An integrator of valve-grinding lines needs an enclosed automated cell that gauges each finished engine valve, passes the good ones on and sorts the rest by fault. Today a worker does this by hand and falls behind the grinder. The integrator fits each cell to one customer's line. He wants free fixing points, spare air functions and parts he can replace from stock.

Valves arrive oily from the grinder, hanging by their heads, at the left. Good valves leave hanging at the right. Rejects are taken out by hand while the cell runs. The integrator's motion controller stands alongside. It has up to six 200 V servo drives and safety-rated zone limits, and its two 17-contact cables come over the upper left edge.

The maker is a special-machine builder with sawing, milling, turning, grinding, sheet-metal, welding, routing and printing shops. Foundries, moulders, forges, extruders, hardeners and platers are within reach.

| Item | Target or limit |
|---|---|
| Valve | head 30 mm, 45° seat, stem 6 mm, length 100 mm, up to 80 g |
| Pace | one valve every 8 s |
| Gauging | seat-to-tip length, repeatable to 0.01 mm |
| Rejects | at least 6 classes, 12 valves each |
| Load at the tool end | 6 kg, for later tools |
| Handover heights | in 1,385 mm, out 1,020 mm, each ±10 |
| Handover places | 1,500 ±10 mm apart; the way out 130 mm further back |
| Space, door shut, without site leads | 2,100 wide × 1,400 deep × 2,450 mm high |
| Mass | 400 kg |
| Supply | 230 V, 1,300 W with motion; air at 6 bar |
| Guarding | ISO 13857, from the floor |
| Volume | 2 a year, run of ten |
| Build cost | 60,000 euros each, tooling included |

**Design reasoning**

**1. Let the valves fall, and lift them between the tracks**

The handovers differ by 365 mm in height, so gravity can move the valves, and two driven conveyors would add only motors and belts. The infeed falls at 22° and uses 630 × sin 22° = 236 mm down to the pick point. The outfeed falls at 25°. The handling arm raises each valve a net 33 mm between the two.

The slope has tan 22° = 0.40. An oiled valve slides even if wedging between the bars doubles a friction of 0.15. A dry one at 0.4 or more may stick. The valves come oily, but the sliding test must show how little oil is enough.

The heads ride on two 6 mm stainless bars 12 mm apart. Lower guide bars on the infeed stand 8 mm apart, so two 6 mm stems cannot cross. Two gate pins, 17 mm apart along the track, take turns to let one valve go.

**2. Hang the arm over the work**

The pick, the gauge and the set-down point lie 347, 212 and 259 mm from one vertical axis. A four-axis SCARA with links of 200 and 250 mm covers them. With the elbow at 130° its inner limit is 196 mm, so the gauge has 16 mm to spare.

- Standing on the table at the same axis, its 184 mm square base would overlap both the gauge deck and the reject opening.
- A gantry would need about 580 × 370 mm of guided travel and a moving cable chain above oily work. 

The arm therefore hangs from two 90 × 90 beams by a welded pedestal. The raised quill ends at 1,910 mm, 48 mm under the hanger plate.

**3. Keep the arm's shaking out of the gauge**

On a single frame, the shoulder's 137 N·m peak reaction would pass through the gauge's own supports. An inner frame on its own feet carries the table, the gauge and the outfeed. The outer frame carries the arm, infeed, chute and guards. The table stops 5 mm short of the outer rails. It is 15 mm aluminium; steel would add about 45 kg and use up nearly all the mass allowance.

**4. Size the axes for the 6 kg tool**

I estimate arm 2 at 9 kg, and the quill with its hand at 1.5 kg.

| Axis | Needs | Has |
|---|---|---|
| Shoulder | 2.3 kg·m² to 6.5 rad/s in 0.3 s: 50 N·m | 63 N·m rated, 80:1 |
| Elbow | about 0.6 kg·m² to 10.5 rad/s in 0.3 s: 21 N·m | 39 N·m rated, 50:1 |
| Lift | 7.5 kg at 11 m/s² plus weight: 156 N | 0.64 × 48/32 × 2π/0.02 × 0.9 = 271 N |
| Roll | 0.02 kg·m² to 35 rad/s in 0.3 s: 2.3 N·m | 4.3 N·m rated |
| Gates | under 2 N of friction from the queue | 51 N on the return stroke |
| Gripper | 1.7 N to lift a valve | 2 × 0.1 × 45 = 9 N by oily friction |

Shoulder and elbow share one build: a hollow strain wave reducer, whose crossed rollers carry the link, and a frameless motor. The quill is a bought ball screw spline. Lift and roll have holding brakes. The motors total 1,100 W and the 24 V supply 120 W. That makes 1,220 W before losses, so the 1,300 W allowed isn't shown to be enough.

The pedestal tube is 150 mm square with a 6 mm wall. Peak torque gives 137 / (2 × 0.144² × 0.006) = 0.55 MPa, so stiffness and the base's 150 mm screw square set its size.

**5. Seat first, then clamp, then measure**

The fingers open at the gauge, and a spring plunger presses the valve's seat into a ground, hardened 45° cone with 14 N. Only then does a cylinder push the stem against an anvil with up to 295 N. Clamping first could hold the valve off its seat. A length probe rises from below and meets a nominal valve at half of its 12 mm stroke. Steel pillars carry the nest above the deck and the probe beneath it, so no plastic lies in the measuring path.

**6. Hand out rejects without opening the door**

Seven lanes at 50 mm pitch run forward under the table at 25°. Each holds 459 / 30 = 15 valves in front of a comb-shaped baffle, which lets heads and stems through and is there to keep a hand out. For its 34 × 24 mm windows ISO 13857 asks 200 mm to the moving fingers, so the drop points and the zone limit must be set to keep that distance. The chute is bolted to the outer frame at both ends, so it does not tie the two frames together.

**7. Close the cell without filling the aisle**

The panes are 5 mm polycarbonate. A single door leaf would sweep about 790 mm, while two folding leaves of 393 mm sweep half that. The bolt enters a 12 mm steel keeper, which spares the guard switch the door's loads. The operator's cabinet hangs from the right front post, turned 35° toward the door.

The leads and the air hose cross the side plates at 2,120 mm, 80 mm under the roof. Left open, that gap would let someone tall put an arm through from the floor. An 8 mm aluminium guard on each side narrows it to an 18 mm slot, which still passes the thickest lead of 14 mm. For such a slot ISO 13857 asks 120 mm to the moving parts; the raised quill stays 2,120 − 1,910 = 210 mm below it. The guards go on after the leads, whose 37 mm plugs don't fit the slot.

**8. Pay for almost no tooling**

- **Frame:** sawn T-slot profile and laser-cut plates. The integrator can clamp devices along any free slot, and no welded frame needs machining.
- **Arm 2 cover:** printed nylon. If a mould costs 15,000 euros, it adds 1,500 to each of ten cells.
- **Arm base:** sand-cast A356, the one piece that pays for a pattern. A billet would weigh about 33 kg, and the 140 mm room inside lies behind openings of 126 and 110 mm. Walls are at least 9 mm, and the outside has 1° of draft.
- **Arms:** milled 6061 blocks, with both reducer seats bored to pilots.
- **Anvil and seat bush:** 42CrMo4, hardened and ground.

**9. Route leads through the joints**

Ten leads and hoses pass through an 18 mm bore in a fixed tube at each hollow joint, clear of the fast shafts. The 24 V loads add up to 3.7 A on a 5 A supply. Five of the seven air valves are used, which leaves two for the integrator. Motors, reducers, cylinders and sensors are bought, but makers' types that he can get from stock are still to be chosen. The stop button and the guard switch cut the drives and dump the air.

**Making**

1. Saw the profiles; cut, drill and coat the plates.
2. Weld the pedestal, then mill its foot flat.
3. Weld the chute in a jig, baffle first, because it spaces the blades.
4. Machine the cast base and the arms; grind the gauge parts.

**Assembly and service**

1. Stand the inner frame; fit the air units, and the table with its gauge.
2. Build the outer frame round it.
3. Fit outfeed, chute and infeed.
4. Fit the beams and the pedestal. Build the arm on the bench and hang it by four M8 screws, located by a dowel and a diamond pin.
5. Fit door, panes, roof, the queue's sensor and the cabinet; run the leads, then screw on both slot guards.
6. Anchor both frames, set the zone limits and test the stop circuit.

The arm comes down by the same four screws. The probe and its bridge come out from below.

**Check against the brief**

| Target | Verdict |
|---|---|
| Valve | to be tested for sliding; tracks, nest and fingers are sized for it |
| 8 s pace | to be tested; planned moves add up to 6.2 s |
| 0.01 mm | to be tested with a master valve |
| Rejects | met: 7 classes, 15 each |
| 6 kg | to be tested; each drive suffices alone, but both links speeding up together, and the tilting load and life of joint and nut bearings, must be worked out |
| Handover | met: 1,384 and 1,023 mm high, 1,503 apart, 130 offset |
| Space | met: 1,874 × 1,229 × 2,211 mm |
| 400 kg | to be tested; estimate 350 kg |
| Supply | 230 V and 6 bar met; 1,300 W to be tested, as motor losses are not counted; the draw over a full cycle must be worked out first |
| ISO 13857 | open: the 18 mm side slots need 120 mm to moving parts and have 210, but the 200 mm behind the reject baffle is still to be set |
| Volume | met: no process needs more than two a year |
| Cost | not costed; profile frame, cut plates and printed cover serve it, but parts, hours and the base's pattern need prices before release |

Weak spot, still open:

- The arm can reach the panes, the sensor gantry and the cable drop. Only the controller's safety-rated zone limit prevents contact, so the cell must not run before it is set. It is a setting in the integrator's controller, made in the last step of assembly. The zones, with room for the arm to stop, must be worked out with him beforehand.

design.py (build123d, millimetres) builds the pieces and their assembly, and ends with product, the parts list, where each made piece names the folder of its shop programs. Part 1 of 6:

FILE: design.py
"""Enclosed gauging and sorting cell for engine valves, with a hanging four-axis SCARA."""

from collections import defaultdict
from contextlib import contextmanager
from functools import cache
from math import acos, asin, atan2, cos, degrees, hypot, pi, radians, sin, tan

from build123d import *


def ring(pcd, count, start=0):
    return [(pcd / 2 * cos(radians(start + 360 * k / count)), pcd / 2 * sin(radians(start + 360 * k / count))) for k in range(count)]


def square(across, along=None, x=0, y=0):
    return [(x + i * across / 2, y + j * (along or across) / 2) for i in (-1, 1) for j in (-1, 1)]


# Metric threads and screws; those in the robot and on the cylinders are set with medium threadlocker
PITCH = {3: 0.5, 4: 0.7, 5: 0.8, 6: 1, 8: 1.25, 12: 1.75}
CLEAR = {3: 3.4, 4: 4.5, 5: 5.5, 6: 6.6, 8: 9, 12: 13.5}
TAP_DRILL = {3: 2.5, 4: 3.3, 5: 4.2, 6: 5, 8: 6.8, 12: 10.2}
HEADS = {"Cap": {3: (5.5, 3, 2.5), 4: (7, 4, 3), 5: (8.5, 5, 4), 6: (10, 6, 5), 8: (13, 8, 6)},  # across, high, key
         "Button": {3: (5.7, 1.65, 2), 4: (7.6, 2.2, 2.5), 5: (9.5, 2.75, 3), 6: (10.5, 3.3, 4), 8: (14, 4.4, 5), 12: (19, 5.5, 8)}}
DOWEL_D, DOWEL_L, DOWEL_DRILL = 5, 12, 4.8  # ISO 2338 m6 in H7, half in each piece
DIAMOND_D, DIAMOND_LAND, DIAMOND_W = 4.95, 1, 4  # a diamond pin's head takes up 0.1 each way in the distance of two holes
DIAMOND_SHANK = 5.02  # 5 s6 in H7, 0.007 to 0.027 tight, so that the pin cannot turn
EDGE_BREAK = 0.3  # on cut edges that a hand meets

RIGHT, LEFT, BACK, FRONT, UP, DOWN = (1, 0, 0), (-1, 0, 0), (0, 1, 0), (0, -1, 0), (0, 0, 1), (0, 0, -1)
LOW, HIGH = (Align.CENTER, Align.CENTER, Align.MIN), (Align.CENTER, Align.CENTER, Align.MAX)
CUT = Mode.SUBTRACT

# T-slot profile, 45 series
GRID, SLOT, LIP, SLOT_ROOM, SLOT_DEPTH, PROFILE_WALL, PROFILE_CORNER = 45, 10.2, 4.5, 20.2, 14, 2.5, 3
HALF, POST = GRID / 2, 2 * GRID
CORE_THREAD, KEY_HOLE = 32, 9

# Outer frame
WIDTH, DEPTH, HEIGHT, FOOT = 980, 880, 2200, 50
SPAN_X, SPAN_Y = WIDTH - 2 * POST, DEPTH - 2 * POST
LOW_RAIL_Z, MID_RAIL_Z, TABLE_RAIL_Z, TOP_RAIL_Z = 255, 527.5, 915, 2015
SILL_Z = {"left": 1337.5, "right": 1197.5, "rear": 1172.5}
BRACKET_LEG, BRACKET_WIDE = 8, 43
BRACKETS = {"Large": (86, (30, 67.5)), "Small": (42, (26,))}  # leg, holes
PLATE_T, GUSSET = 8, 245
GUSSET_HOLES = [(HALF, -HALF, 90), *[(x, -y, 0) for x in (122.5, 222.5) for y in (HALF, 3 * HALF)], *[(x, -y, 90) for x in (HALF, 3 * HALF) for y in (125, 225)]]
SIDE_PLATE_H = 150
SIDE_PLATE_HOLES = [*[(s * (DEPTH / 2 - x), y, 90) for s in (-1, 1) for x in (HALF, 3 * HALF) for y in (-HALF, HALF, 85)],
                    *[(x, y, 0) for x in (-320, -200, 0, 200, 320) for y in (-HALF, HALF)]]
SIDE_SLOT, SLOT_GUARD_HOLES = 18, [(s * (DEPTH / 2 - 3 * HALF), 145, 90) for s in (-1, 1)]  # ISO 13857: no slot over 20, the raised quill over 120 away
ROOF_T = 5
ANCHOR_HOLES = [(0, 85, 90), (0, 110, 90)]

# Inner frame and table
INNER_SPAN, INNER_TOP = 690, 910
INNER_RAIL_Z = (107.5, MID_RAIL_Z, INNER_TOP - HALF)
TABLE_T, TABLE_GAP = 15, 5  # the gap parts the table from the outer frame and lets no hand through (ISO 13857)
TABLE_Z = INNER_TOP + TABLE_T

# Panes and door
PANE_T, PANE_GAP, PANE_CORNER, PANE_BLOCK, PANE_SCREW, PANE_OUT = 5, 4, 90, 26, 20, 10
PANE_BLOCKS_TOP, PANE_BLOCKS_LOW, SKIRT_CORNER = (-230, 0, 230), (-290, 0, 290), 52
SKIRT_BLOCK, TRACK_BLOCK = 70, 55  # a skirt's blocks, from the post and from the middle of the track
SKIRT_SLOT, SKIRT_SHIFT, SKIRT_PLAY = 12, 7, 2  # a side skirt's halves close on the track from front and rear; ISO 13857: no slot over 20, the gripper 120 inside
CABLE_SLOT, CABLE_SLOT_Y, CABLE_SLOT_Z = (12, 84), 146, 1078
LEAF_W, LEAF_H, LEAF_Z, DOOR_GAP = 393, 1185, 966, 2  # 10 stay free at the right post: the door grows by 8 as it starts to fold
DOOR_RAIL, PANE_BITE = LEAF_W - 2 * GRID, 10
HINGE_T, HINGE_H, HINGE_LEAF, HINGE_Z = 8, 38, 40, (1092, 2043)
HINGE_HOLE = HALF + DOOR_GAP / 2
DOOR_AXIS, FOLD_AXIS = (POST + DOOR_GAP / 2, -HINGE_T), (POST + LEAF_W + 1.5 * DOOR_GAP, GRID + HINGE_T)
HANDLE_PITCH, HANDLE_Z, DOOR_STOP_T = 118, 1250, 6
BOLT_X, BOLT_Z, BOLT_STROKE, BOLT_NOSE = 751, LEAF_Z + GRID, 45, 20
BOLT_HOLES = [(72, HALF, 0), (72, -HALF, 0)]
SWITCH_X, KEEPER_X, KEEPER_T = -14, -44, 12
SWITCH_PLATE_HOLES, SWITCH_HOLES = [(-HALF, -30, 90), (-HALF, 240, 90)], [(SWITCH_X, 75), (SWITCH_X, 205)]

# Robot: heights count from the top of arm 1
SHOULDER, ARM_TOP = (WIDTH / 2, 385), 1434
ARM_1, ARM_2, STROKE = 200, 250, 330
J1_POSE, J2_POSE, J3_POSE, J1_LIMIT, J2_LIMIT = 30, -125, 210, 120, 130
BASE_D, BASE_LOW, BASE_TOP, BASE_WALL, BASE_DRAFT = 158, 28, 322, 9, 1
BASE_BOX_W, BASE_BOX_X, BASE_FLANGE, BASE_FLANGE_T, BASE_BORE, BASE_TOP_BORE = 122, -132, 184, 18, 126, 110
BASE_BOLTS, BASE_DOWELS, RING_BOLTS = square(150), ring(150, 2), ring(141, 6, 30)
CONNECTOR_Z, CONNECTOR_H, CONNECTOR_T, WINDOW = 170, 272, 3, (90, 220)
CONNECTOR_BOLTS = [(x, y) for x in (-54, 54) for y in (-128, 0, 128)]
SOCKETS, SOCKET_BOLTS, AIR_INLETS = [(-20, 64), (24, 64)], square(29.4), [(-20, 0), (24, 0)]
SOCKET_FLANGE, SOCKET_THREAD, SOCKET_HOLE = 38.1, 31.75, 29  # MIL-DTL-5015, shell 20
BATTERY_BOLTS, PLATE_EARTH = [(-36, -92), (36, -92)], (-22, 26)
BUFFER_D, BUFFER_H, SHOULDER_BUFFERS, ELBOW_BUFFERS = 18, 8, [(81, -50), (81, 50)], [(68, -42), (68, 42)]
SHOULDER_STOP_W, SHOULDER_STOP_BOLTS = 66, [(-96, -18), (-96, 18)]  # a wider stop narrows the range
ELBOW_STOP_W, ELBOW_STOP_BOLTS, STOP_GAP = 27, [(113, 0), (128, 0)], 1.5
ARM_1_R, ARM_1_H, ARM_1_DECK, ARM_1_WALL, ARM_1_EARTH = (72, 63), 56, 13, 12, (100, 28)
ARM_1_LID_BOLTS = [(-66, 0), (ARM_1 + 57, 0), *[(x, s * y) for x, y in ((22, 65), (178, 58)) for s in (-1, 1)]]
ARM_2_R, ARM_2_LOW, ARM_2_RIM, ARM_2_WELL, ARM_2_WALL = (63, 46), 14, 75, 24, 5
COVER_WALL, COVER_TOP, COVER_NOSE = 3, 254, 150
COVER_LINE = [(-70, COVER_TOP), (30, COVER_TOP), (204, 222), (226, COVER_NOSE), (300, COVER_NOSE)]
COVER_BOLTS, COVER_GROOVES, COVER_GROOVE_Z = [(68, -50), (68, 50)], (18, 27), (112, 240)
BOARD, BOARD_BOLTS, BOARD_X, BOARD_DROP = (56, 36), square(48, 28), -12, 12
BOARD_LAMP, BOARD_BUTTON, HAND_AIR = (-10, 8), (8, 8), [(8, -26), (8, 26)]

# Shoulder and elbow drives, which are alike
REDUCER_D, REDUCER_FLANGE, REDUCER_SEAT, REDUCER_TOP, INPUT_TOP, DRIVE_FLOOR = 90, 115, 21, 48.5, 54.5, 43
REDUCER_BOLTS, OUTPUT_BOLTS, INPUT_BOLTS, HOUSING_BOLTS = ring(102, 12), ring(57, 12), ring(35.5, 6), ring(102, 4, 45)
OUTPUT_D, OUTPUT_PILOT, OUTPUT_DOWEL, BEARING_FLOAT = 76, 2, ring(57, 1, 105), 0.6
STATOR_D, ROTOR_BORE, STACK_Z, ROTOR_SEAT_TOP = 85, 51, (61, 74), 75.5
JOURNAL, BEARING_D, BEARING_Z, HOUSING_TOP, SHAFT_TOP = 25, 37, (86, 93), 96, 103
ENCODER_BOLTS, LEAD_HOLE, HOUSING_EARTH, TUBE_D, TUBE_TOP = ring(66, 2), (0, 35), (0, -35), 20, 114

# Quill drives
QUILL_D, QUILL_BORE, QUILL_L, QUILL_LEAD, QUILL_END = 20, 14, 510, 20, -34 - J3_POSE
STOP_COLLAR_Z, QUILL_BUFFER_BORE, QUILL_BUFFER_H = QUILL_L - 16, 19.5, 10  # a buffer ring is stretched over the quill at each collar
BELTS = {"Lift": (3, 9, 0.38, 1.2), "Roll": (5, 15, 0.57, 1.5)}  # HTD 3M and 5M: pitch, width, pitch line, back
LIFT_PULLEY_H, ROLL_PULLEY_H, PULLEY_PILOT, PULLEY_GRIP = BELTS["Lift"][1] + 4, BELTS["Roll"][1] + 4, 1.5, 13
LIFT_TEETH, LIFT_X, LIFT_PULLEY_Z, DRIVE_PLATE_T = (32, 48), ARM_2 - 89.7, 60.5, 8
ROLL_TEETH, ROLL_X, ROLL_PULLEY_Z, ROLL_PLATE_Z, ROLL_PLATE_T = (16, 48), ARM_2 - 147.8, 34.5, 58, 6
LIFT_BOLTS, ROLL_BOLTS, NUT_PULLEY_BOLTS = ring(70, 4, 45), ring(48, 4, 45), ring(30, 4)
LIFT_SLIDE, LIFT_SLOTS, STOP_D, STOP_TOP = (-1, 3), [(50.3, [(0, 0)]), (CLEAR[5], LIFT_BOLTS)], 40, 118
SCREW_NUT_BOLTS, SPLINE_NUT_BOLTS = ring(57, 4, 45), ring(64, 4, 45)
NUT_D, NUT_BALL, NUT_BALL_PCD, SCREW_NUT_ROWS, SPLINE_NUT_ROWS = 38, 3.5, 40, (-3, 12), (-11, 1)
ARM_2_POCKETS = [(40, 90, 54, DRIVE_FLOOR), (76, 127, 88, ROLL_PLATE_Z), (74, 150, 54, ARM_2_WELL), (124, 240, 68, ARM_2_WELL), (208, 250, 78, ARM_2_WELL)]  # from, to, width, floor
DRIVE_PLATE_BOLTS, NOSE_BOLTS, ROLL_PLATE_BOLTS = square(38, 76, 159), [(200, -39), (200, 39)], square(26, 70, ROLL_X)
DRIVE_PLATE_DOWELS, ARM_2_EARTH = [(189, -41), (189, 41)], (66, -18)

# Hand and work: heights count from the quill's end
HAND_BOLTS, HAND_FLANGE_T, GRIPPER_LOW, GRIP_Z, JAW_STROKE = square(40, 20), 6, -51, -90, 5
HAND_SLEEVE, HAND_SLEEVE_TOP, HAND_SLOT, HAND_COLLAR_H = 25, 24, (6, 14), 13
HAND_HUB_H, HAND_SCREW_Z, QUILL_FLAT = 10, 5, (2, 10)
FINGER, FINGER_CHANNEL, FINGER_BOLTS, FINGER_TIP = (18, 40.5, 7), (10.2, 1.5), [(0, -57), (0, -65)], GRIP_Z - 2.5
PLUNGER_Z, PLUNGER_STROKE, SEATING, PLUNGER_BOLTS = GRIP_Z + 3, 2.5, 2, [(0, -24), (0, -34)]
# The valves come oiled from the grinder. Under a margin of 2 the head has its 45 degree seat; the neck is as wide as a track's gap at VALVE_HANG.
VALVE_D, VALVE_MARGIN, VALVE_STEM, VALVE_L, VALVE_HANG, TRACK_GAP = 30, 2, 6, 100, 9, 12
SPARE_STROKE = 1  # jaws and stem clamp meet the valve this far before their ends
FINGER_X = (VALVE_D ** 2 - FINGER_CHANNEL[0] ** 2) ** 0.5 / 2 - SPARE_STROKE

# Pedestal
BEAM_PITCH, HANGER, PEDESTAL, PEDESTAL_WALL, PEDESTAL_FOOT, PEDESTAL_FOOT_T = 220, (480, 310, 12), 150, 6, 204, 14
FOOT_SKIM, FOOT_ISLAND, FOOT_HOLDS = 1, 80, ring(56, 2)
HANGER_HOLES = [(x, s * BEAM_PITCH / 2 + y, 0) for x in (-210, -120, 120, 210) for s in (-1, 1) for y in (-HALF, HALF)]
PEDESTAL_H = TOP_RAIL_Z - GRID - HANGER[2] - ARM_TOP - BASE_TOP - PEDESTAL_FOOT_T
DROP_L, DROP_X, DUCT_X = 262, 432, 478
DROP_HOLES = [(0, DROP_L - HALF, 0), (0, DROP_L - 3 * HALF, 0)]
JUNCTION_BOLTS = [(-48, 35), (48, 35)]

# Tracks: both fall from end to end
INFEED, INFEED_FALL, INFEED_L, INFEED_YOKES = (40, 250, 1200), 22, 490, (-375, -250, -150)
OUTFEED, OUTFEED_FALL, OUTFEED_L, OUTFEED_YOKES = (790, 380, 1162), 25, 330, (40, 160, 305)
BAR_T, BAR_H, BAR_DROP, GUIDE_GAP = 6, 20, 55, 8  # two stems cannot pass each other between the infeed's guide bars
TRACK_SIDE = TRACK_GAP / 2 + BAR_T
STRIP, STRIP_Z, STRIP_RAMP, BACKING_T = (22, 10), 18, (30, 7), 5  # a plumb head stands 14.5 over the bars, a swinging one 17.5
STRIP_TOP = STRIP_Z + STRIP[1] + BACKING_T
STRIPS = {"Infeed": (-INFEED_L, 100, INFEED_YOKES, (-445, -310, -200, -80, 70)), "Outfeed": (-5, OUTFEED_L, OUTFEED_YOKES, (60, 130, 270))}  # from, to, yokes, screws
YOKE_TIE_T = 6
YOKE_W, YOKE_T, YOKE_TOP, YOKE_BOLT_Z, SPACER_L = 54, 20, 43, -37.5, 35
YOKE_BOLTS, OUTFEED_START, SET_DOWN = (-13.5, 13.5), -75, -45
BAR_BOLTS_Z = (-BAR_H / 2, -BAR_DROP - BAR_H / 2)
MOUTH_S, MOUTH_CHEEK = 7, (-25, 11, -72, -5)
UPRIGHT_Y = YOKE_W / 2 + SPACER_L + HALF
CARRIER, CARRIER_Z, CARRIER_BOLTS, CARRIER_POST_Z = (-370, -50), -152, (-115, -70), (1000, 1050)
CARRIER_Y = POST + PLATE_T + HALF - INFEED[1]
UPRIGHT_FOOT, UPRIGHT_L, CROSS_PLATE_T = CARRIER_Z - HALF, (220, 162), 10
CROSS_PLATE_HOLES = [(x, CARRIER_Y, 0) for x in (-15, 15)]
INFEED_AT, OUTFEED_AT = Pos(INFEED) * Rot(0, INFEED_FALL, 0), Pos(OUTFEED) * Rot(0, OUTFEED_FALL, 0)
OUTFEED_POST = (810, OUTFEED[1] + UPRIGHT_Y + PLATE_T)
OUTFEED_PLATE_HOLES = [(OUTFEED_POST[0], TABLE_Z + z, 90) for z in (100, 140)]

# Air cylinders by bore: body, length, hole pitch, their thread, rod, its shoulder, its thread
CYLINDERS, GATE_STROKE, CLAMP_STROKE = {12: (27.5, 50, 16, 4, 6, 4.5, 4), 25: (39.5, 64, 26, 5, 10, 6, 6)}, 15, 25
FLOW_OUTLET = (19, 0, 10)

# Escapement, along the infeed: two gate pins take turns, and the valve that they let go slides on to the end stop
GATE_S, GATE_PITCH, GATE_Z, GATE_PIN_D, GATE_PIN_HOLE, GATE_BLOCK_W, GATE_BLOCK_T = 72, 17, -13, 6, 7, 66, 25
GATE_PIN_L, GATE_PIN_POINT = GATE_BLOCK_T + BAR_T - CYLINDERS[12][5] - 0.5, (1, 4)
GATE_BLOCK_BOLTS, STAY_BOLTS = [(s, z) for s in (-28, 28) for z in BAR_BOLTS_Z], [(-12, -44), (12, -44)]
GATE_BLOCK_GRIP, GATE_CYLINDER_GRIP = 15, 13
PICK_S, INFEED_END, END_STOP_BOLTS, END_STOP_BACK, END_STOP_TOP = 140, 180, (158, 173), 38, 13
PICK_SENSOR_Z, PICK_SENSOR_SUNK = VALVE_HANG - VALVE_MARGIN, 1
STAY_Y, STAY_Z = INFEED[1] + TRACK_SIDE + GATE_BLOCK_T + PLATE_T, TABLE_RAIL_Z + HALF
STAY_X, STAY_FOOT = (50, 92), TABLE_Z + 1  # the stay slides in over the table

# Gauge, about the foot of the nest on its deck
NEST, NEST_H, DECK, WALL_T = (300, 290, 1140), 60, (-36, 225, -60, 60), 15
SEAT, BUSH_D, BUSH_SPIGOT = (28, 14), 34, 25  # the 45 degree cone that takes the valve's seat: mouth, throat
SEATED_Z = NEST_H + VALVE_MARGIN + (VALVE_D - SEAT[0]) / 2
GAUGE_WALL_X, GAUGE_WALL_BOLTS, GAUGE_WALL_H = (88.5, 217.5), (-40, 40), NEST[2] - WALL_T - TABLE_Z
CHEEK_H, NEST_PLATE_T, NEST_BOLTS, ANVIL_BOLTS, ANVIL_DOWELS = 45, 10, square(32, 58), [(-23, -11), (-23, 11)], [(-33, -11), (-33, 11)]
JAW_X, JAW_Z, CLAMP_FLANGE_T = (CLAMP_STROKE - SPARE_STROKE, 60), 22, 12
ANVIL, ANVIL_LEAD = (40, 35, 40), (7, 60)  # its lead-in: height, angle
BRIDGE_BOLTS, BRIDGE_T, PROBE_STROKE = square(58, 32), 10, 12
BRIDGE_Z, PROBE_TIP = -WALL_T - CHEEK_H - BRIDGE_T, SEATED_Z - VALVE_L - PROBE_STROKE / 2
CLAMP_REAR = JAW_X[1] + CYLINDERS[25][1] + CYLINDERS[25][5]
CLAMP_FEET = [(CLAMP_REAR + CLAMP_FLANGE_T / 2, y) for y in (-24, 24)]
HOOD_Y, HOOD_FEET = -50, (190, 203)
APRON_BOLTS, THROTTLE_BOLTS, AMPLIFIER_BOLTS = [(x, -WALL_T / 2) for x in (0, 60)], [(32, -52), (32, -92)], [(x, -WALL_T / 2) for x in (158, 178)]
GANTRY, GANTRY_BAR, GANTRY_TOP, GANTRY_Z, GANTRY_L, GANTRY_EYES = (507, 180), 20, 1455, 1362, 252, (30, 242)
STAGE_Y, STAGE_RAIL_BOLTS, STAGE_BOLTS = 470, [(x, y, 0) for x, y in square(64, GRID)], [(0, 5), (0, -45)]
STAGE_SLIDE, STAGE_TRAVEL = (-58, 20), (-20, 15)
STAGE_FEET, STAGE_SHELF_BOLTS, STAGE_TOP, STAGE_EYE, EYE_BALL = [(0, 30), (-14, -85), (14, -85)], (-25, 25), 77, (0, 50), 38

# Reject chute, from the top of its blades at the front
CHUTE, CHUTE_FALL, CHUTE_L, LANES, LANE_PITCH = (350, -15, 672), 25, 780, 7, 50
LANE_X = [(k - (LANES - 1) / 2) * LANE_PITCH for k in range(LANES)]
BLADE_T, BLADE_H, BLADE_LEG, TIE_T, TIE_L, CHUTE_CHEEK_T = 4, 30, 105, 12, 350, 10
GATE_W, GATE_T, GATE_TOP, GATE_BOLTS, LANE_BAR_BOLTS = 380, 10, 20, (-20, -55), [(-178, -5), (178, -5)]
LANE_EYE, LANE_SENSOR_Y = 14, 28  # over the middle of the first head
CHUTE_FOOT_HOLES = {"Front": [(-203, 0, 0), (203, 0, 0)], "Rear": [(-90, 0, 0), (90, 0, 0)]}
REAR_CHEEK_X, REAR_FOOT_W, PACKER_T, PAN_T, PAN_W, PAN_SIDE_FROM = 125, 300, 10, 2, 340, 410
PAN_TOP, BAFFLE_WINDOW = INNER_TOP - PANE_GAP, (34, 24)  # a window passes a valve's head
GATE_HOLES = [(s * (TIE_L + CHUTE_CHEEK_T) / 2, z) for s in (-1, 1) for z in GATE_BOLTS]
CHUTE_AT = Pos(CHUTE) * Rot(CHUTE_FALL, 0, 0)
INNER_REAR = DEPTH / 2 + INNER_SPAN / 2
TABLE_WINDOW, TABLE_HOSE_HOLES = (180, 520, 440, 738), [(352, 185), (202, 122)]
TABLE_CABLE_HOLES = [(898, 128), (898, 178)]
TABLE_BUSHES = TABLE_HOSE_HOLES + TABLE_CABLE_HOLES
TABLE_HOLES = [*[(x, y, 0) for x, y in square(560, INNER_SPAN + GRID, WIDTH / 2, DEPTH / 2)], *[(x, y, 90) for x, y in square(INNER_SPAN + GRID, 640, WIDTH / 2, DEPTH / 2)]]

# Air supply, on the right side of the inner frame
AIR_X, TERMINAL_Y, SERVICE_Y = (WIDTH + INNER_SPAN + GRID) / 2, 220, 240
TERMINAL, TERMINAL_BOLTS, VALVE_X, VALVE_PORTS = (735, 688), square(204, 90), [17 + 11.5 * k for k in range(7)], (10, 24)
PLUGGED = [(0, 0), (0, 1), (1, 0), (1, 1), (5, 1)]  # valve and outlet: the two spares, and the second outlet of the single-acting probe's valve
SERVICE, SERVICE_BOLTS, MODULE = (690, 303), [(-62, 52), (62, 52)], 62
MODULE_X = [(k - 1.5) * MODULE for k in range(4)]
POST_DUCT_L, POST_DUCT_Z = 580, 1233
POST_DUCT_HOLES = [(0, 60, 90), (0, POST_DUCT_L - 60, 90)]
EARTH_Z, FRAME_BOND_Y, CLAMP_X, CLAMP_EYE = 2140, 600, 200, (20, 22)

# Cabinet: x runs to the right and y up its door, z out of it
CABINET, CABINET_TURN, CABINET_SIDE, CABINET_DEEP, SHEET_T, DOOR_RIM = (1156, -200, 1357), 35, 400, 200, 1.5, 18
CABINET_WALL, CORNER_GAP, GASKET = CABINET_SIDE / 2 - 2 * SHEET_T, 0.2, (10, 5)
CABINET_AT = Pos(CABINET) * Rot(0, 0, -CABINET_TURN) * Rot(90, 0, 0)
PANEL, PANEL_SIZE, PANEL_CUT = (5, 90), (214, 158), (197, 141)
BUTTONS = [(-93 + 40 * k, y) for y in (-61, -140) for k in range(4)]
STOP_BUTTON, LOCK, LOCK_SEAT, BUTTON_HOLE = (88, -105), (-146, -5), -26, 22.3
MAIN_SWITCH = (40, -120)  # up and back on the right wall
GLANDS = [(-150 + 34 * k, -70) for k in range(9)]
DIN_RAIL_Y, DIN_BOLTS, EARTH_STUD, DOOR_STUD = (85, -85), [(-160, 0), (160, 0)], (175, -150), (165, -165)
INSTRUMENT, INSTRUMENT_SIZE = (-47, 301), (300, 200, 150)
INSTRUMENT_FEET = square(240, 80, INSTRUMENT[0], -85)
ARM_Y, ARM_BOLTS, ARM_TUBE = (-148, 148), [(0, -33, 90), (0, 33, 90)], (30, 40)
ARM_Z = round((CABINET[1] - HALF + (CABINET_WALL + PLATE_T) * sin(radians(CABINET_TURN))) / cos(radians(CABINET_TURN)), 1)
ARM_L = (CABINET_AT * Pos(-CABINET_WALL - PLATE_T, 0, ARM_Z)).position.X - WIDTH - PLATE_T
KNUCKLE, HINGE_STRAP = 3.6, 3
CABINET_HINGE, CABINET_HINGE_Y = (CABINET_WALL + KNUCKLE, -DOOR_RIM - 5), (-130, 130)
CABINET_HINGE_BOLTS = [(6, 0), (19, 0)]


# ---------------------------------------------------------------- Features that many pieces share

def at(origin, z=UP, x=None):
    """A place: its origin, and the ways in which its z and x point."""
    return Plane(origin, x or (BACK if abs(z[0]) > 0.99 else RIGHT), z).location


def block(x0, x1, y0, y1, z0, z1, mode=Mode.ADD):
    with Locations(((x0 + x1) / 2, (y0 + y1) / 2, (z0 + z1) / 2)):
        Box(abs(x1 - x0), abs(y1 - y0), abs(z1 - z0), mode=mode)


def disc(d, z0, z1, points=((0, 0),), mode=Mode.ADD, face=Location()):
    with Locations(*[face * Pos(p[0], p[1], z0) for p in points]):
        Cylinder(d / 2, z1 - z0, align=LOW, mode=mode)


def drill(face, points, d, depth):
    """Holes into a face, which is a place or a height."""
    disc(d, -depth, 0, points, CUT, face if isinstance(face, Location) else Pos(0, 0, face))


def tap(face, points, m, depth):
    """Blind threads, drilled three pitches deeper."""
    drill(face, points, m, depth)
    drill(face, points, TAP_DRILL[m], depth + 3 * PITCH[m])


def ream(z, points):
    """Blind holes for dowels, drilled deeper than they are reamed."""
    drill(z, points, DOWEL_D, DOWEL_L / 2 + 1.5)
    drill(z, points, DOWEL_DRILL, DOWEL_L / 2 + 2)
    with Locations(*[(x, y, z - DOWEL_L / 2 - 2) for x, y in points]):
        Cone(0.1, DOWEL_DRILL / 2, 1.4, align=HIGH, mode=CUT)


def threads(face, points, m, depth, male=False, pitch=None):
    """The threads of a bought part, for its entry in the list of pieces."""
    face = face if isinstance(face, Location) else Pos(0, 0, face)
    return [{"male": male, "d": m, "pitch": pitch or PITCH[m], "from": spot(face, p[0], p[1], 0), "to": spot(face, p[0], p[1], -depth)} for p in points]


def spot(place, x=0, y=0, z=0):
    return [round(v, 4) for v in (place * Pos(x, y, z)).position]


def way(place, local=UP):
    return [round(v, 6) for v in ((place * Pos(*local)).position - place.position).normalized()]


def make_screw(kind, m, length):
    across, high, key = HEADS[kind][m]
    with BuildPart() as screw:
        with BuildSketch(Plane.XZ):
            with BuildLine():
                rim, crown = ((across / 2, 0.9 * high), (across / 2 - 0.1 * high, high)) if kind == "Cap" else ((across / 2, 0.15 * high), (0.62 * key, high))
                Polyline(crown, (0, high), (0, -length), (m / 2, -length), (m / 2, 0), (across / 2, 0), rim)
                Line(rim, crown) if kind == "Cap" else RadiusArc(rim, crown, -0.6 * across)
            make_face()
        revolve(axis=Axis.Z)
        with BuildSketch(Plane.XY.offset(high)):
            RegularPolygon(key / 2, 6, major_radius=False)
        extrude(amount=-0.55 * high, mode=CUT)
        if m == 12:  # a core screw's neck passes the slot
            disc(m, -LIP, 0, mode=CUT)
            disc(SLOT - 0.2, -LIP, 0)
    return screw.part


def make_set_screw(m, length):
    with BuildPart() as screw:
        disc(m, -length, 0)
        with BuildSketch():
            RegularPolygon(m / 4, 6, major_radius=False)
        extrude(amount=-m / 2, mode=CUT)
    return screw.part


# ---------------------------------------------------------------- Frames

@cache
def section(nx, ny):
    """The T-slot section of nx by ny cells."""
    w, h, room = nx * HALF, ny * HALF, SLOT_ROOM / 2
    xs, ys = ([0], [-HALF, HALF])[nx - 1], ([0], [-HALF, HALF])[ny - 1]
    flank = [(SLOT / 2 + 1, 1), (SLOT / 2 + 1, 0), (SLOT / 2, -1), (SLOT / 2, -LIP), (room, -LIP), (room, -10.2), (6.3, -SLOT_DEPTH)]
    void = HALF - room - 2 * PROFILE_WALL
    with BuildSketch() as sketch:
        RectangleRounded(2 * w, 2 * h, PROFILE_CORNER)
        with Locations(*[Location((x, s * h), 90 - 90 * s) for x in xs for s in (-1, 1)], *[Location((s * w, y), -90 * s) for y in ys for s in (-1, 1)]):
            Polygon(*[(-x, y) for x, y in flank], *flank[::-1], align=None, mode=CUT)
        with GridLocations(2 * (w - PROFILE_WALL) - void, 2 * (h - PROFILE_WALL) - void, 2, 2):
            Rectangle(void, void, mode=CUT)
        with Locations(*[(0, y) for y in (ys if nx < ny else [0])]):
            Circle(TAP_DRILL[12] / 2, mode=CUT)
        if nx == 2:
            side = [(6, 8.5), (26, 28.5), (15.2, 28.5), (9.9, 33.8), (9.9, 42)]
            with PolarLocations(0, 4):
                Polygon(*side, *[(-x, y) for x, y in side[::-1]], align=None, mode=CUT)
        elif ny == 2:
            side = [(7.2, -14), (11.3, -9.9), (19.5, -9.9), (19.5, 9.9), (11.3, 9.9), (7.2, 14)]
            Polygon(*side, *[(-x, y) for x, y in side[::-1]], align=None, mode=CUT)
    return sketch.sketch


def profile(nx, ny, length, tapped=False, across_x=(), across_y=(), hole=KEY_HOLE):
    """A length of profile along z, with M12 threads in its cores and holes across it for a key or a screw."""
    with BuildPart() as bar:
        extrude(section(nx, ny), amount=length, dir=UP)
        if tapped:
            cores = [(0, -HALF), (0, HALF)] if nx < ny else [(0, 0)]
            drill(length, cores, 12, CORE_THREAD)
            drill(at((0, 0, 0), DOWN), cores, 12, CORE_THREAD)
        if across_x:
            drill(at((nx * HALF, 0, 0), RIGHT), across_x, hole, nx * GRID)
        if across_y:
            drill(at((0, -ny * HALF, 0), FRONT), across_y, hole, ny * GRID)
    return bar.part


def make_post():
    return profile(2, 2, HEIGHT - FOOT, True, [(-HALF, HEIGHT - FOOT - HALF)])


def make_robot_beam():
    return profile(2, 2, WIDTH - 2 * GRID)


def make_long_rail():
    return profile(1, 2, SPAN_X)


def make_side_rail():
    return profile(1, 2, SPAN_Y)


def make_light_rail():
    return profile(1, 1, SPAN_X)


def make_lintel():
    return profile(1, 1, SPAN_X, True)


def make_side_sill():
    return profile(1, 1, SPAN_Y)


def make_inner_leg():
    keys = [(0, z - FOOT) for z in INNER_RAIL_Z]
    with BuildPart() as leg:
        add(profile(1, 1, INNER_TOP - FOOT, False, keys, keys))
        drill(at((0, 0, 0), DOWN), [(0, 0)], 12, CORE_THREAD)
    return leg.part


def make_inner_rail():
    return profile(1, 1, INNER_SPAN, True)


def gusset(hand):
    corners = [(0, 0), (0, -GUSSET), (POST, -GUSSET), (GUSSET, -POST), (GUSSET, 0)]
    with BuildPart() as plate:
        with BuildSketch() as outline:
            Polygon(*[(hand * x, y) for x, y in corners[::hand]], align=None)
            fillet(outline.vertices(), 3)
        extrude(amount=PLATE_T)
        drill(PLATE_T, [(hand * x, y) for x, y, _ in GUSSET_HOLES], CLEAR[8], PLATE_T)
    return plate.part


def make_left_gusset():
    return gusset(1)


def make_right_gusset():
    return gusset(-1)


def flat(x0, x1, y0, y1, thick, *holes, corner=2):
    """A rectangular plate on z = 0; each set of holes is a diameter and its points."""
    with BuildPart() as plate:
        with BuildSketch():
            with Locations(((x0 + x1) / 2, (y0 + y1) / 2)):
                RectangleRounded(x1 - x0, y1 - y0, corner) if corner else Rectangle(x1 - x0, y1 - y0)
        extrude(amount=thick)
        for d, points in holes:
            drill(thick, points, d, thick)
    return plate.part


def make_side_plate():
    return flat(-DEPTH / 2, DEPTH / 2, -GRID, SIDE_PLATE_H - GRID, PLATE_T, (CLEAR[8], SIDE_PLATE_HOLES))


def make_slot_guard():
    """It narrows the gap between a side plate and the roof to a slot for the leads and the air hose."""
    half = DEPTH / 2 - GRID
    return flat(-half, half, SIDE_PLATE_H - GRID + SIDE_SLOT, HEIGHT - TOP_RAIL_Z, PLATE_T, (CLEAR[8], SLOT_GUARD_HOLES))


def make_roof():
    return flat(-WIDTH / 2, WIDTH / 2, -DEPTH / 2, DEPTH / 2, ROOF_T, (CLEAR[12], square(WIDTH - POST, DEPTH - POST)), corner=PROFILE_CORNER)


def make_hammer_nut(m):
    with BuildPart() as nut:
        with BuildSketch() as head:
            Rectangle(9.8, 19.5)
            fillet([v for v in head.vertices() if v.X * v.Y > 0], 4.4)  # two round corners let it turn one way
        extrude(amount=-6)
        with BuildSketch(Plane.YZ):
            Polygon((-9.75, 0), (-9.75, -3.5), (-7.25, -6), (7.25, -6), (9.75, -3.5), (9.75, 0), align=None)
        extrude(amount=5, both=True, mode=Mode.INTERSECT)
        with BuildSketch() as neck:
            Rectangle(9.8, 9.8)
            fillet([v for v in neck.vertices() if v.X * v.Y > 0], 4.4)
        extrude(amount=2.5)
        drill(2.5, [(0, 0)], m, 8.5)
    return nut.part


def make_bracket(size):
    """A die-cast corner bracket: one leg lies on z = 0 along x, the other on x = 0."""
    leg, holes = BRACKETS[size]
    with BuildPart() as bracket:
        with BuildSketch(Plane.XZ):
            Polygon((0, 0), (leg, 0), (leg, BRACKET_LEG), (BRACKET_LEG, leg), (0, leg), align=None)
        extrude(amount=BRACKET_WIDE / 2, both=True)
        block(BRACKET_LEG, leg, 3 - BRACKET_WIDE / 2, BRACKET_WIDE / 2 - 3, BRACKET_LEG, leg, CUT)
        drill(BRACKET_LEG, [(h, 0) for h in holes], CLEAR[8], BRACKET_LEG)
        drill(at((BRACKET_LEG, 0, 0), RIGHT, UP), [(h, 0) for h in holes], CLEAR[8], BRACKET_LEG)
    return bracket.part


def make_levelling_foot():
    with BuildPart() as foot:
        with BuildSketch(Plane.XZ):
            with BuildLine():
                Polyline((10, 17), (6, 17), (6, 76), (0, 76), (0, 0), (34, 0), (34, 5))
                RadiusArc((34, 5), (10, 17), -45)
            make_face()
        revolve(axis=Axis.Z)
        with BuildSketch(Plane.XY.offset(17)):
            RegularPolygon(8.5, 6, major_radius=False)
        extrude(amount=7)
    return foot.part


def make_nut(m, flats, high):
    with BuildPart() as nut:
        with BuildSketch():
            RegularPolygon(flats / 2, 6, major_radius=False)
            Circle(m / 2, mode=CUT)
        extrude(amount=high)
    return nut.part


def make_floor_bracket():
    """Its back lies on z = 0; y is up from the floor."""
    with BuildPart() as bracket:
        with BuildSketch(Plane.YZ):
            Polygon((50, 0), (146, 0), (146, 4), (124, 6), (8, 84), (0, 84), (0, 22), align=None)
        extrude(amount=21, both=True)
        block(-17, 17, 6, 151, 6, 85, CUT)
        block(-17, 17, -1, 75, -1, 30, CUT)
        drill(6, ANCHOR_HOLES, CLEAR[8], 6)
        drill(at((0, 6, 62), BACK), [(0, 0)], CLEAR[12], 6)  # for the floor anchor, set on site
    return bracket.part


# ---------------------------------------------------------------- Guards and door

def pane_blocks(piece):
    """Where a pane's blocks stand, along its side and up from the floor, and the way in which each looks."""
    side, *_, kind = piece.lower().split()
    end, sill, table = WIDTH if side == "rear" else DEPTH, SILL_Z[side] - HALF, TABLE_RAIL_Z + GRID
    low, top = {"pane": (sill + GRID, TOP_RAIL_Z - GRID), "skirt": (table, sill), "transom": (TOP_RAIL_Z + GRID, HEIGHT)}[kind]
    below, above = ([end / 2 + u for u in row] for row in (PANE_BLOCKS_LOW, PANE_BLOCKS_TOP))
    posts = [(POST, (low + top) / 2, 1, 0), (end - POST, (low + top) / 2, -1, 0)]
    if kind == "skirt" and side != "rear":
        track = (INFEED if side == "left" else OUTFEED)[1]
        below = above = (POST + SKIRT_BLOCK, track - TRACK_BLOCK) if "front" in piece else (track + TRACK_BLOCK, (track + end - POST) / 2, end - POST - SKIRT_BLOCK)
        posts = posts[:1] if "front" in piece else posts[1:]
    if kind == "transom":
        above = ()  # the roof has no slot
    return [*[(u, low, 0, 1) for u in below], *[(u, top, 0, -1) for u in above], *posts]


def pane_screws(piece):
    return [(u + PANE_SCREW * du, v + PANE_SCREW * dv) for u, v, du, dv in pane_blocks(piece)]


def pane_outline(end, low, top, corner, gap=PANE_GAP):
    u0, u1, v0, v1 = POST + gap, end - POST - gap, low + PANE_GAP, top - PANE_GAP
    return [(u0, v0), (u1, v0), (u1, v1 - corner), (u1 - corner, v1), (u0 + corner, v1), (u0, v1 - corner)]


def fixed_pane(side, end):
    return shaped(pane_outline(end, SILL_Z[side] + HALF, TOP_RAIL_Z - GRID, PANE_CORNER), PANE_T, (CLEAR[6], pane_screws(f"{side} pane")))


def make_left_pane():
    return fixed_pane("left", DEPTH)


def make_right_pane():
    return fixed_pane("right", DEPTH)


def make_rear_pane():
    return fixed_pane("rear", WIDTH)


def make_rear_skirt():
    return shaped(pane_outline(WIDTH, TABLE_RAIL_Z + GRID, SILL_Z["rear"] - HALF, SKIRT_CORNER), PANE_T, (CLEAR[6], pane_screws("Rear skirt")))


def make_rear_transom():
    """It shuts the opening between the rear top rail and the roof, which the raised quill passes closely (ISO 13857)."""
    return flat(POST + PANE_GAP, WIDTH - POST - PANE_GAP, TOP_RAIL_Z + GRID + PANE_GAP, HEIGHT - PANE_GAP, PANE_T, (CLEAR[6], pane_screws("Rear transom")))


def make_side_skirt(side, half):
    """One half of the pane under a side sill, cut close round the track."""
    (x0, track, z0), fall, x = (INFEED, INFEED_FALL, HALF - PANE_OUT - PANE_T) if side == "left" else (OUTFEED, OUTFEED_FALL, WIDTH - HALF + PANE_OUT)
    height = lambda above, x: z0 + above / cos(radians(fall)) - (x - x0) * tan(radians(fall))
    with BuildPart() as pane:
        with BuildSketch():
            Polygon(*pane_outline(DEPTH, TABLE_RAIL_Z + GRID, SILL_Z[side] - HALF, SKIRT_CORNER, SKIRT_SHIFT + 1), align=None)
            with Locations((track + (1 if half == "front" else -1) * (DEPTH - SKIRT_SLOT) / 2, z0)):
                Rectangle(DEPTH, HEIGHT, mode=CUT)
            for wide, low, top in ((VALVE_D, -BAR_H, STRIP_TOP), (2 * TRACK_SIDE, -BAR_DROP - BAR_H, -BAR_DROP)):
                v0, v1 = height(low, x + PANE_T), height(top, x)
                with Locations((track, (v0 + v1) / 2)):
                    RectangleRounded(wide + 2 * SKIRT_PLAY, v1 - v0 + 2 * SKIRT_PLAY, 4.5, mode=CUT)
            if (side, half) == ("left", "front"):
                with Locations((POST, TABLE_RAIL_Z + GRID)):
                    RectangleRounded(2 * (PLATE_T + SKIRT_SHIFT + 1), 252, 4.5, mode=CUT)  # round the infeed's carrier plate
            if (side, half) == ("right", "front"):
                with Locations((CABLE_SLOT_Y, CABLE_SLOT_Z)):
                    SlotOverall(*CABLE_SLOT[::-1], rotation=90, mode=CUT)
        extrude(amount=PANE_T)
        drill(PANE_T, pane_screws(f"{side} {half} skirt"), CLEAR[6], PANE_T)
    return pane.part


def make_pane_block():
    """It stands on a slot that runs along x; the pane lies against its -y face."""
    with BuildPart() as holder:
        block(-9, 21, -PANE_OUT, PANE_OUT, 0, PANE_BLOCK)
        drill(PANE_BLOCK, [(12, 0)], 11, PANE_BLOCK - 8)
        drill(8, [(12, 0)], CLEAR[6], 8)
        drill(at((0, -PANE_OUT, PANE_SCREW), FRONT), [(0, 0)], 6, 20)
    return holder.part


def make_door_stile():
    return profile(1, 1, LEAF_H, across_x=[(0, z) for z in (HALF, 3 * HALF, LEAF_H - HALF)])


def make_door_rail():
    return profile(1, 1, DOOR_RAIL, True)


def make_bolt_rail():
    return profile(1, 2, DOOR_RAIL, True)


def door_pane(rail):
    w, h = DOOR_RAIL / 2 + PANE_BITE, (LEAF_H - GRID - rail) / 2 + PANE_BITE
    return flat(-w, w, -h, h, PANE_T, corner=0)


def make_left_door_pane():
    return door_pane(GRID)


def make_right_door_pane():
    return door_pane(POST)


def make_glazing_strip(rail):
    w, h = DOOR_RAIL / 2 + PANE_BITE, (LEAF_H - GRID - rail) / 2 + PANE_BITE
    with BuildPart() as strip:
        back = SLOT_DEPTH - PANE_BITE  # it lies on the floors of the slots
        for x, y in ((w + back, h + 2), (w - PANE_BITE, h + back)):
            block(-x, x, -y, y, (PANE_T - SLOT) / 2, (PANE_T + SLOT) / 2)
        block(-w, w, -h, h, 0, PANE_T, CUT)
        Box(2 * (w - PANE_BITE - 3), 2 * (h - PANE_BITE - 3), 2 * SLOT, mode=CUT)
    return strip.part


def make_hinge_leaf(fixed):
    """Both leaves lie on z = 0, the pin runs along y; they meet face to face at half a turn."""
    s, pin = -1 if fixed else 1, at((0, 0, HINGE_T), BACK)
    with BuildPart() as leaf:
        block(0, s * HINGE_LEAF, -HINGE_H / 2, HINGE_H / 2, 0, HINGE_T)
        fillet(leaf.edges().filter_by(Axis.Z).group_by(Axis.X)[0 if fixed else -1], 4)
        disc(14, -HINGE_H / 2, HINGE_H / 2, face=pin)
        if fixed:
            disc(14.6, -9, 9, mode=CUT, face=pin)
            disc(6, -9, 9, face=pin)
        else:
            disc(14.6, 8.95, HINGE_H, mode=CUT, face=pin)
            disc(14.6, -HINGE_H, -8.95, mode=CUT, face=pin)
            disc(6.1, -9, 9, mode=CUT, face=pin)
        drill(HINGE_T, [(s * HINGE_HOLE, 0)], 12, 3.5)
        drill(HINGE_T, [(s * HINGE_HOLE, 0)], CLEAR[6], HINGE_T)
    return leaf.part


def make_handle():
    end = HANDLE_PITCH / 2
    with BuildPart() as handle:
        with BuildSketch(Plane.YZ) as bow:
            Rectangle(2 * end + 18, 48, align=(Align.CENTER, Align.MIN))
            fillet(bow.vertices().group_by(Axis.Y)[-1], 20)
            with Locations((0, 12)):
                RectangleRounded(2 * end - 18, 46, 9, mode=CUT)
        extrude(amount=11, both=True)
        drill(48, [(0, -end), (0, end)], 11, 40)
        drill(8, [(0, -end), (0, end)], CLEAR[6], 8)
    return handle.part


def make_door_stop():
    return flat(-20, 20, -45, 15, DOOR_STOP_T, (CLEAR[6], [(-10, 0), (10, 0)]))


def make_maker_plate():
    return flat(-50, 50, -28, 28, 1, (CLEAR[5], [(-42, HALF), (42, -HALF)]))


def make_rating_plate():
    return flat(-50, 50, -38, 38, 1, (CLEAR[5], [(-42, HALF), (42, -HALF)]))


def make_bolt_guide():
    with BuildPart() as guide:
        block(0, 128, -14, 14, 0, 8)
        block(60, 128, -42, 38, 0, 8)
        block(84, 128, -30, 30, 8, 26)
        block(80, 130, -12.1, 12.1, 8, 27, CUT)
        block(88, 128, -30, 30, 20.2, 26)
        disc(8, 8, 20.2, [(20, 0)])
        disc(14, 20.2, 23, [(20, 0)])
        drill(8, BOLT_HOLES, CLEAR[8], 8)
    return guide.part


def make_bolt_slider():
    with BuildPart() as slider:
        block(-8, 139, -12, 12, 8.05, 20.1)  # its shoulders meet the keeper before the tongue bottoms
        block(139, 151, -BOLT_NOSE / 2, BOLT_NOSE / 2, 8.05, 20.1)
        block(-8, 4, -20, 20, 8.05, 48)  # grip
        block(151, 170, -8, 8, 14, 18)  # the tongue that works the switch
        with BuildSketch():
            with Locations((20 + BOLT_STROKE / 2, 0)):
                SlotCenterToCenter(BOLT_STROKE, 8.1)
        extrude(amount=22, mode=CUT)
    return slider.part


def make_switch_plate():
    with BuildPart() as plate:
        with BuildSketch() as outline:
            Polygon((KEEPER_X, -46), (-8, -46), (-8, -12), (22, -12), (22, 22), (8, 22), (8, 215), (-10, 215), (-10, 285), (-34, 285), (-34, 215), (KEEPER_X, 215), align=None)
            fillet(outline.vertices(), 4)
        extrude(amount=PLATE_T)
        drill(PLATE_T, SWITCH_PLATE_HOLES, CLEAR[8], PLATE_T)
        drill(PLATE_T, SWITCH_HOLES, 5, PLATE_T)
    return plate.part


def make_bolt_keeper():
    """A bridge over the bolt's nose, which keeps the door's loads off the switch."""
    inside = BOLT_NOSE / 2 + 0.5
    half = [(inside, 12.5), (inside, 0), (22, 0), (22, 22)]
    return shaped(half + [(-x, y) for x, y in half[::-1]], KEEPER_T)


def make_guard_switch():
    with BuildPart() as switch:
        block(SWITCH_X - 16, SWITCH_X + 16, -14, 30, PLATE_T, 36)  # head
        block(SWITCH_X - 20, SWITCH_X + 20, 30, 215, PLATE_T, 42)
        block(SWITCH_X - 17, SWITCH_X + 2, -9, 9, 13, 19, CUT)
        drill(42, SWITCH_HOLES, CLEAR[5], 42)
    return switch.part


def make_guard_switch_lid():
    with BuildPart() as lid:
        block(SWITCH_X - 20, SWITCH_X + 20, 62, 215, 42, 51)
        fillet(lid.edges().filter_by(Axis.Z), 4)
        drill(51, SWITCH_HOLES, CLEAR[5], 9)
        drill(51, SWITCH_HOLES, 9.5, 5)
        disc(9, 51, 52, [(SWITCH_X, 135)])  # release screw
    return lid.part


# ---------------------------------------------------------------- Pedestal

def make_hanger_plate():
    return flat(-HANGER[0] / 2, HANGER[0] / 2, -HANGER[1] / 2, HANGER[1] / 2, HANGER[2], (CLEAR[8], HANGER_HOLES), (60, [(0, 0)]), corner=5)


def make_pedestal_tube():
    with BuildPart() as tube:
        with BuildSketch():
            RectangleRounded(PEDESTAL, PEDESTAL, 2 * PEDESTAL_WALL)
            RectangleRounded(PEDESTAL - 2 * PEDESTAL_WALL, PEDESTAL - 2 * PEDESTAL_WALL, PEDESTAL_WALL, mode=CUT)
        extrude(amount=PEDESTAL_H)
        drill(at((-PEDESTAL / 2, 0, 0), LEFT, FRONT), JUNCTION_BOLTS, 5, PEDESTAL_WALL)
    return tube.part


def make_pedestal_foot():
    """Its underside is milled flat after welding, round an island that the base's bore clears."""
    half = PEDESTAL_FOOT / 2
    with BuildPart() as foot:
        add(flat(-half, half, -half, half, PEDESTAL_FOOT_T, (8, BASE_BOLTS), (DOWEL_D, BASE_DOWELS), corner=5))
        disc(FOOT_ISLAND, -FOOT_SKIM, 0)
        disc(CLEAR[6], -FOOT_SKIM, PEDESTAL_FOOT_T, FOOT_HOLDS, CUT)
    return foot.part


def make_drop_profile():
    return profile(1, 1, DROP_L, across_y=DROP_HOLES, hole=CLEAR[6])


def make_duct(length, holes):
    """A closed wiring duct on z = 0, along y."""
    with BuildPart() as duct:
        block(-20, 20, 0, length, 0, 40)
        block(-18, 18, 0, length, 2, 38, CUT)
        for s in (-1, 1):
            block(s * 19.5, s * 21, 0, length, 32, 33, CUT)  # the lid's edge
        drill(40, holes, 12, 2)
        drill(2, holes, CLEAR[6], 2)
    return duct.part


def make_junction_box():
    with BuildPart() as box:
        block(-40, 40, 5, 65, 0, 70)
        fillet(box.edges().filter_by(Axis.Z), 4)
        block(-55, 55, 25, 45, 0, 4)
        drill(4, JUNCTION_BOLTS, CLEAR[5], 4)
    return box.part


# ---------------------------------------------------------------- Robot base

def connector_face(out=0):
    return at((BASE_BOX_X - out, 0, CONNECTOR_Z), LEFT, FRONT)


def base_outside(stock=0):
    """The base as it is cast, with stock on the faces that are milled."""
    low, top = BASE_LOW - stock, BASE_TOP + stock
    spread = [(z, (z - BASE_LOW) * tan(radians(BASE_DRAFT))) for z in (low, top)]
    with BuildPart() as body:
        with Locations((0, 0, low)):
            Cone(BASE_D / 2 + spread[0][1], BASE_D / 2 + spread[1][1], top - low, align=LOW)
        for z, more in spread:
            with BuildSketch(Plane.XY.offset(z)):
                Rectangle(-BASE_BOX_X + (0.8 * (stock + more) if stock else 0), BASE_BOX_W + 2 * more, align=(Align.MAX, Align.CENTER))
        loft()
        with BuildSketch(Plane.XY.offset(BASE_TOP - BASE_FLANGE_T)):
            RectangleRounded(BASE_FLANGE, BASE_FLANGE, 17)
        extrude(amount=BASE_FLANGE_T + stock, taper=-BASE_DRAFT)
        neck = body.edges().filter_by(lambda e: abs(e.center().Z - BASE_TOP + BASE_FLANGE_T) < 0.01 and e.is_interior)
        fillet(neck.filter_by(GeomType.CIRCLE), 3)
    return body.part

def base_room():
    with BuildPart() as room:
        with BuildSketch(Plane.XY.offset(BASE_LOW + 20)) as plan:
            Circle(BASE_D / 2 - BASE_WALL)
            Rectangle(-BASE_BOX_X - BASE_WALL, BASE_BOX_W - 28, align=(Align.MAX, Align.CENTER))
            fillet(plan.vertices(), 10)
        extrude(amount=BASE_TOP - BASE_FLANGE_T - BASE_LOW - 20)
        fillet(room.edges().group_by(Axis.Z)[0] + room.edges().group_by(Axis.Z)[-1], 4)
    return room.part


def make_robot_base():
    with BuildPart() as base:
        add(base_outside())
        add(base_room(), mode=CUT)
        disc(BASE_BORE, BASE_LOW, BASE_LOW + 30, mode=CUT)
        drill(BASE_TOP, [(0, 0)], BASE_TOP_BORE, 30)
        drill(BASE_TOP, BASE_BOLTS, CLEAR[8], BASE_FLANGE_T)
        ream(BASE_TOP, BASE_DOWELS)
        tap(at((0, 0, BASE_LOW), DOWN), RING_BOLTS + SHOULDER_STOP_BOLTS, 6, 12)
        with BuildSketch(Plane(connector_face())):
            RectangleRounded(*WINDOW, 12)
        extrude(amount=-20, mode=CUT)
        tap(connector_face(), CONNECTOR_BOLTS, 4, 9)
    return base.part


def make_connector_plate():
    bolts = [(x + u, y + v) for x, y in SOCKETS for u, v in SOCKET_BOLTS]
    return flat(-BASE_BOX_W / 2, BASE_BOX_W / 2, -CONNECTOR_H / 2, CONNECTOR_H / 2, CONNECTOR_T, (CLEAR[4], [*CONNECTOR_BOLTS, *BATTERY_BOLTS, PLATE_EARTH]),
                (SOCKET_HOLE, SOCKETS), (3, bolts), (10.3, AIR_INLETS))


def make_robot_socket():
    with BuildPart() as socket:
        with BuildSketch():
            RectangleRounded(SOCKET_FLANGE, SOCKET_FLANGE, 3)
        extrude(amount=3)
        disc(SOCKET_HOLE - 0.4, -12, 0)
        disc(SOCKET_THREAD, 3, 17)
        drill(17, [(0, 0)], 25, 10)
        drill(3, SOCKET_BOLTS, CLEAR[3], 3)
    return socket.part


def make_robot_plug():
    with BuildPart() as plug:
        disc(37, 5, 22)
        disc(30, 22, 50)
        fillet(plug.edges().sort_by(Axis.Z)[-1], 6)
        disc(21, 0, 40, face=at((0, 0, 33), BACK))
        disc(SOCKET_THREAD, 5, 17, mode=CUT)
    return plug.part


def make_encoder_battery():
    with BuildPart() as box:
        block(-42, 42, -102, -72, -22, 0)
        drill(0, BATTERY_BOLTS, 4, 8)
    return box.part


def make_ring_terminal():
    with BuildPart() as tag:
        disc(8, 0, 1)
        block(0, 16, -2.2, 2.2, 0, 1)
        block(7, 16, -2.2, 2.2, 1, 4.4)
        drill(1, [(0, 0)], 4.3, 1)
    return tag.part


def make_shoulder_stop():
    with BuildPart() as stop:
        block(-110, -80, -SHOULDER_STOP_W / 2, SHOULDER_STOP_W / 2, STOP_GAP, BASE_LOW)
        drill(BASE_LOW, SHOULDER_STOP_BOLTS, CLEAR[6], BASE_LOW)
        disc(11, 0, 8, SHOULDER_STOP_BOLTS, CUT)
    return stop.part


def make_elbow_stop():
    return flat(105, 135, -ELBOW_STOP_W / 2, ELBOW_STOP_W / 2, ARM_2_LOW - 2, (6, ELBOW_STOP_BOLTS), corner=0)


def make_dowel():
    with BuildPart() as pin:
        disc(DOWEL_D, 0, DOWEL_L)
        chamfer(pin.edges().filter_by(GeomType.CIRCLE), 0.5)
    return pin.part


def make_diamond_pin():
    """Its shank is pressed into a dowel's hole; its head bears on two lands and gives way along x."""
    neck = DOWEL_L / 2
    half = [(DIAMOND_LAND / 2, -DIAMOND_D / 2), (DIAMOND_W / 2, 0), (DIAMOND_LAND / 2, DIAMOND_D / 2), (0, DOWEL_D)]
    with BuildPart() as pin:
        add(turned((0, 0), (DOWEL_D - 1, 0), (DIAMOND_SHANK, 0.5), (DIAMOND_SHANK, neck), (DIAMOND_D, neck), (DIAMOND_D, DOWEL_L - 1), (DIAMOND_D - 1.2, DOWEL_L), (0, DOWEL_L)))
        with BuildSketch(Plane.XY.offset(neck)):
            Circle(2 * DOWEL_D)
            Polygon(*half, *[(-x, -y) for x, y in half], align=None, mode=CUT)
        extrude(amount=neck, mode=CUT)
    return pin.part


def make_bulkhead_union():
    with BuildPart() as union:
        add(make_nut(2.4, 12, 4))
        disc(9.6, 4, 10)
        disc(10, -16, 0)
        for z in (10, -5):
            drill(z, [(0, 0)], 4.1, 11)
        drill(10, [(0, 0)], 2.4, 26)
    return union.part


def make_brake_button():
    return turned((0, -13), (7, -13), (7, 0), (10, 0), (10, 2), (6, 2), (6, 7), (0, 7))


def turned(*outline):
    """A round piece from its half section: diameters and heights."""
    with BuildPart() as piece:
        with BuildSketch(Plane.XZ):
            Polygon(*[(d / 2, z) for d, z in outline], align=None)
        revolve(axis=Axis.Z)
    return piece.part


def make_shoulder_ring():
    outer, spigot, recess, bore = BASE_D - 2, BASE_BORE - 0.06, REDUCER_FLANGE + 2, REDUCER_D + 0.04
    with BuildPart() as collar:
        add(turned((recess, 8), (outer - 2, 8), (outer, 9), (outer, BASE_LOW), (spigot, BASE_LOW), (spigot, DRIVE_FLOOR - 1), (spigot - 2, DRIVE_FLOOR),
                   (bore, DRIVE_FLOOR), (bore, REDUCER_SEAT + 0.8), (bore + 1.6, REDUCER_SEAT), (recess, REDUCER_SEAT)))
        drill(BASE_LOW, RING_BOLTS, CLEAR[6], 20)
        tap(at((0, 0, REDUCER_SEAT), DOWN), REDUCER_BOLTS, 4, 9)
        tap(DRIVE_FLOOR, HOUSING_BOLTS, 4, 8)
    return collar.part


# ---------------------------------------------------------------- Shoulder and elbow drive

def make_reducer_housing():
    with BuildPart() as case:
        disc(REDUCER_D, 1, REDUCER_TOP)
        chamfer(case.edges().filter_by(GeomType.CIRCLE), 0.8)
        disc(REDUCER_FLANGE, REDUCER_SEAT - 9, REDUCER_SEAT)
        drill(REDUCER_SEAT, REDUCER_BOLTS, CLEAR[4], 9)
        disc(76.9, 0, 19, mode=CUT)  # the output turns in here, on crossed rollers
        Hole(17.95)
    return case.part


def make_reducer_output():
    with BuildPart() as output:
        disc(OUTPUT_D, -OUTPUT_PILOT, 18.7)
        chamfer(output.edges().filter_by(GeomType.CIRCLE), 0.5)
        disc(4, -OUTPUT_PILOT, 6 - OUTPUT_PILOT, OUTPUT_BOLTS, CUT)
        disc(DOWEL_D, -OUTPUT_PILOT, 7 - OUTPUT_PILOT, OUTPUT_DOWEL, CUT)
        Hole(17.95)
    return output.part


def make_reducer_input():
    with BuildPart() as shaft:
        disc(35, -OUTPUT_PILOT - 1, INPUT_TOP)
        disc(42, REDUCER_TOP + 0.4, INPUT_TOP)
        drill(INPUT_TOP, INPUT_BOLTS, 3, 4.5)
        Hole(14.5)
    return shaft.part


def rotor_shaft(stock):
    seat, journal, bore, low, top = ROTOR_BORE - 0.04, JOURNAL + 0.01 + stock, TUBE_D + 2, INPUT_TOP - 3, SHAFT_TOP
    with BuildPart() as shaft:
        add(turned((43, low), (55, low), (55, STACK_Z[0]), (seat, STACK_Z[0]), (seat, ROTOR_SEAT_TOP - 0.5), (seat - 1, ROTOR_SEAT_TOP), (28, ROTOR_SEAT_TOP), (28, BEARING_Z[0]),
                   (journal, BEARING_Z[0]), (journal, top - 0.5 - stock / 2), (journal - 1 - stock, top), (bore, top), (bore, INPUT_TOP), (42.04, INPUT_TOP), (42.04, low + 0.5)))
        drill(ROTOR_SEAT_TOP, INPUT_BOLTS, CLEAR[3], ROTOR_SEAT_TOP - INPUT_TOP)
    return shaft.part


def make_rotor_shaft():
    return rotor_shaft(0)
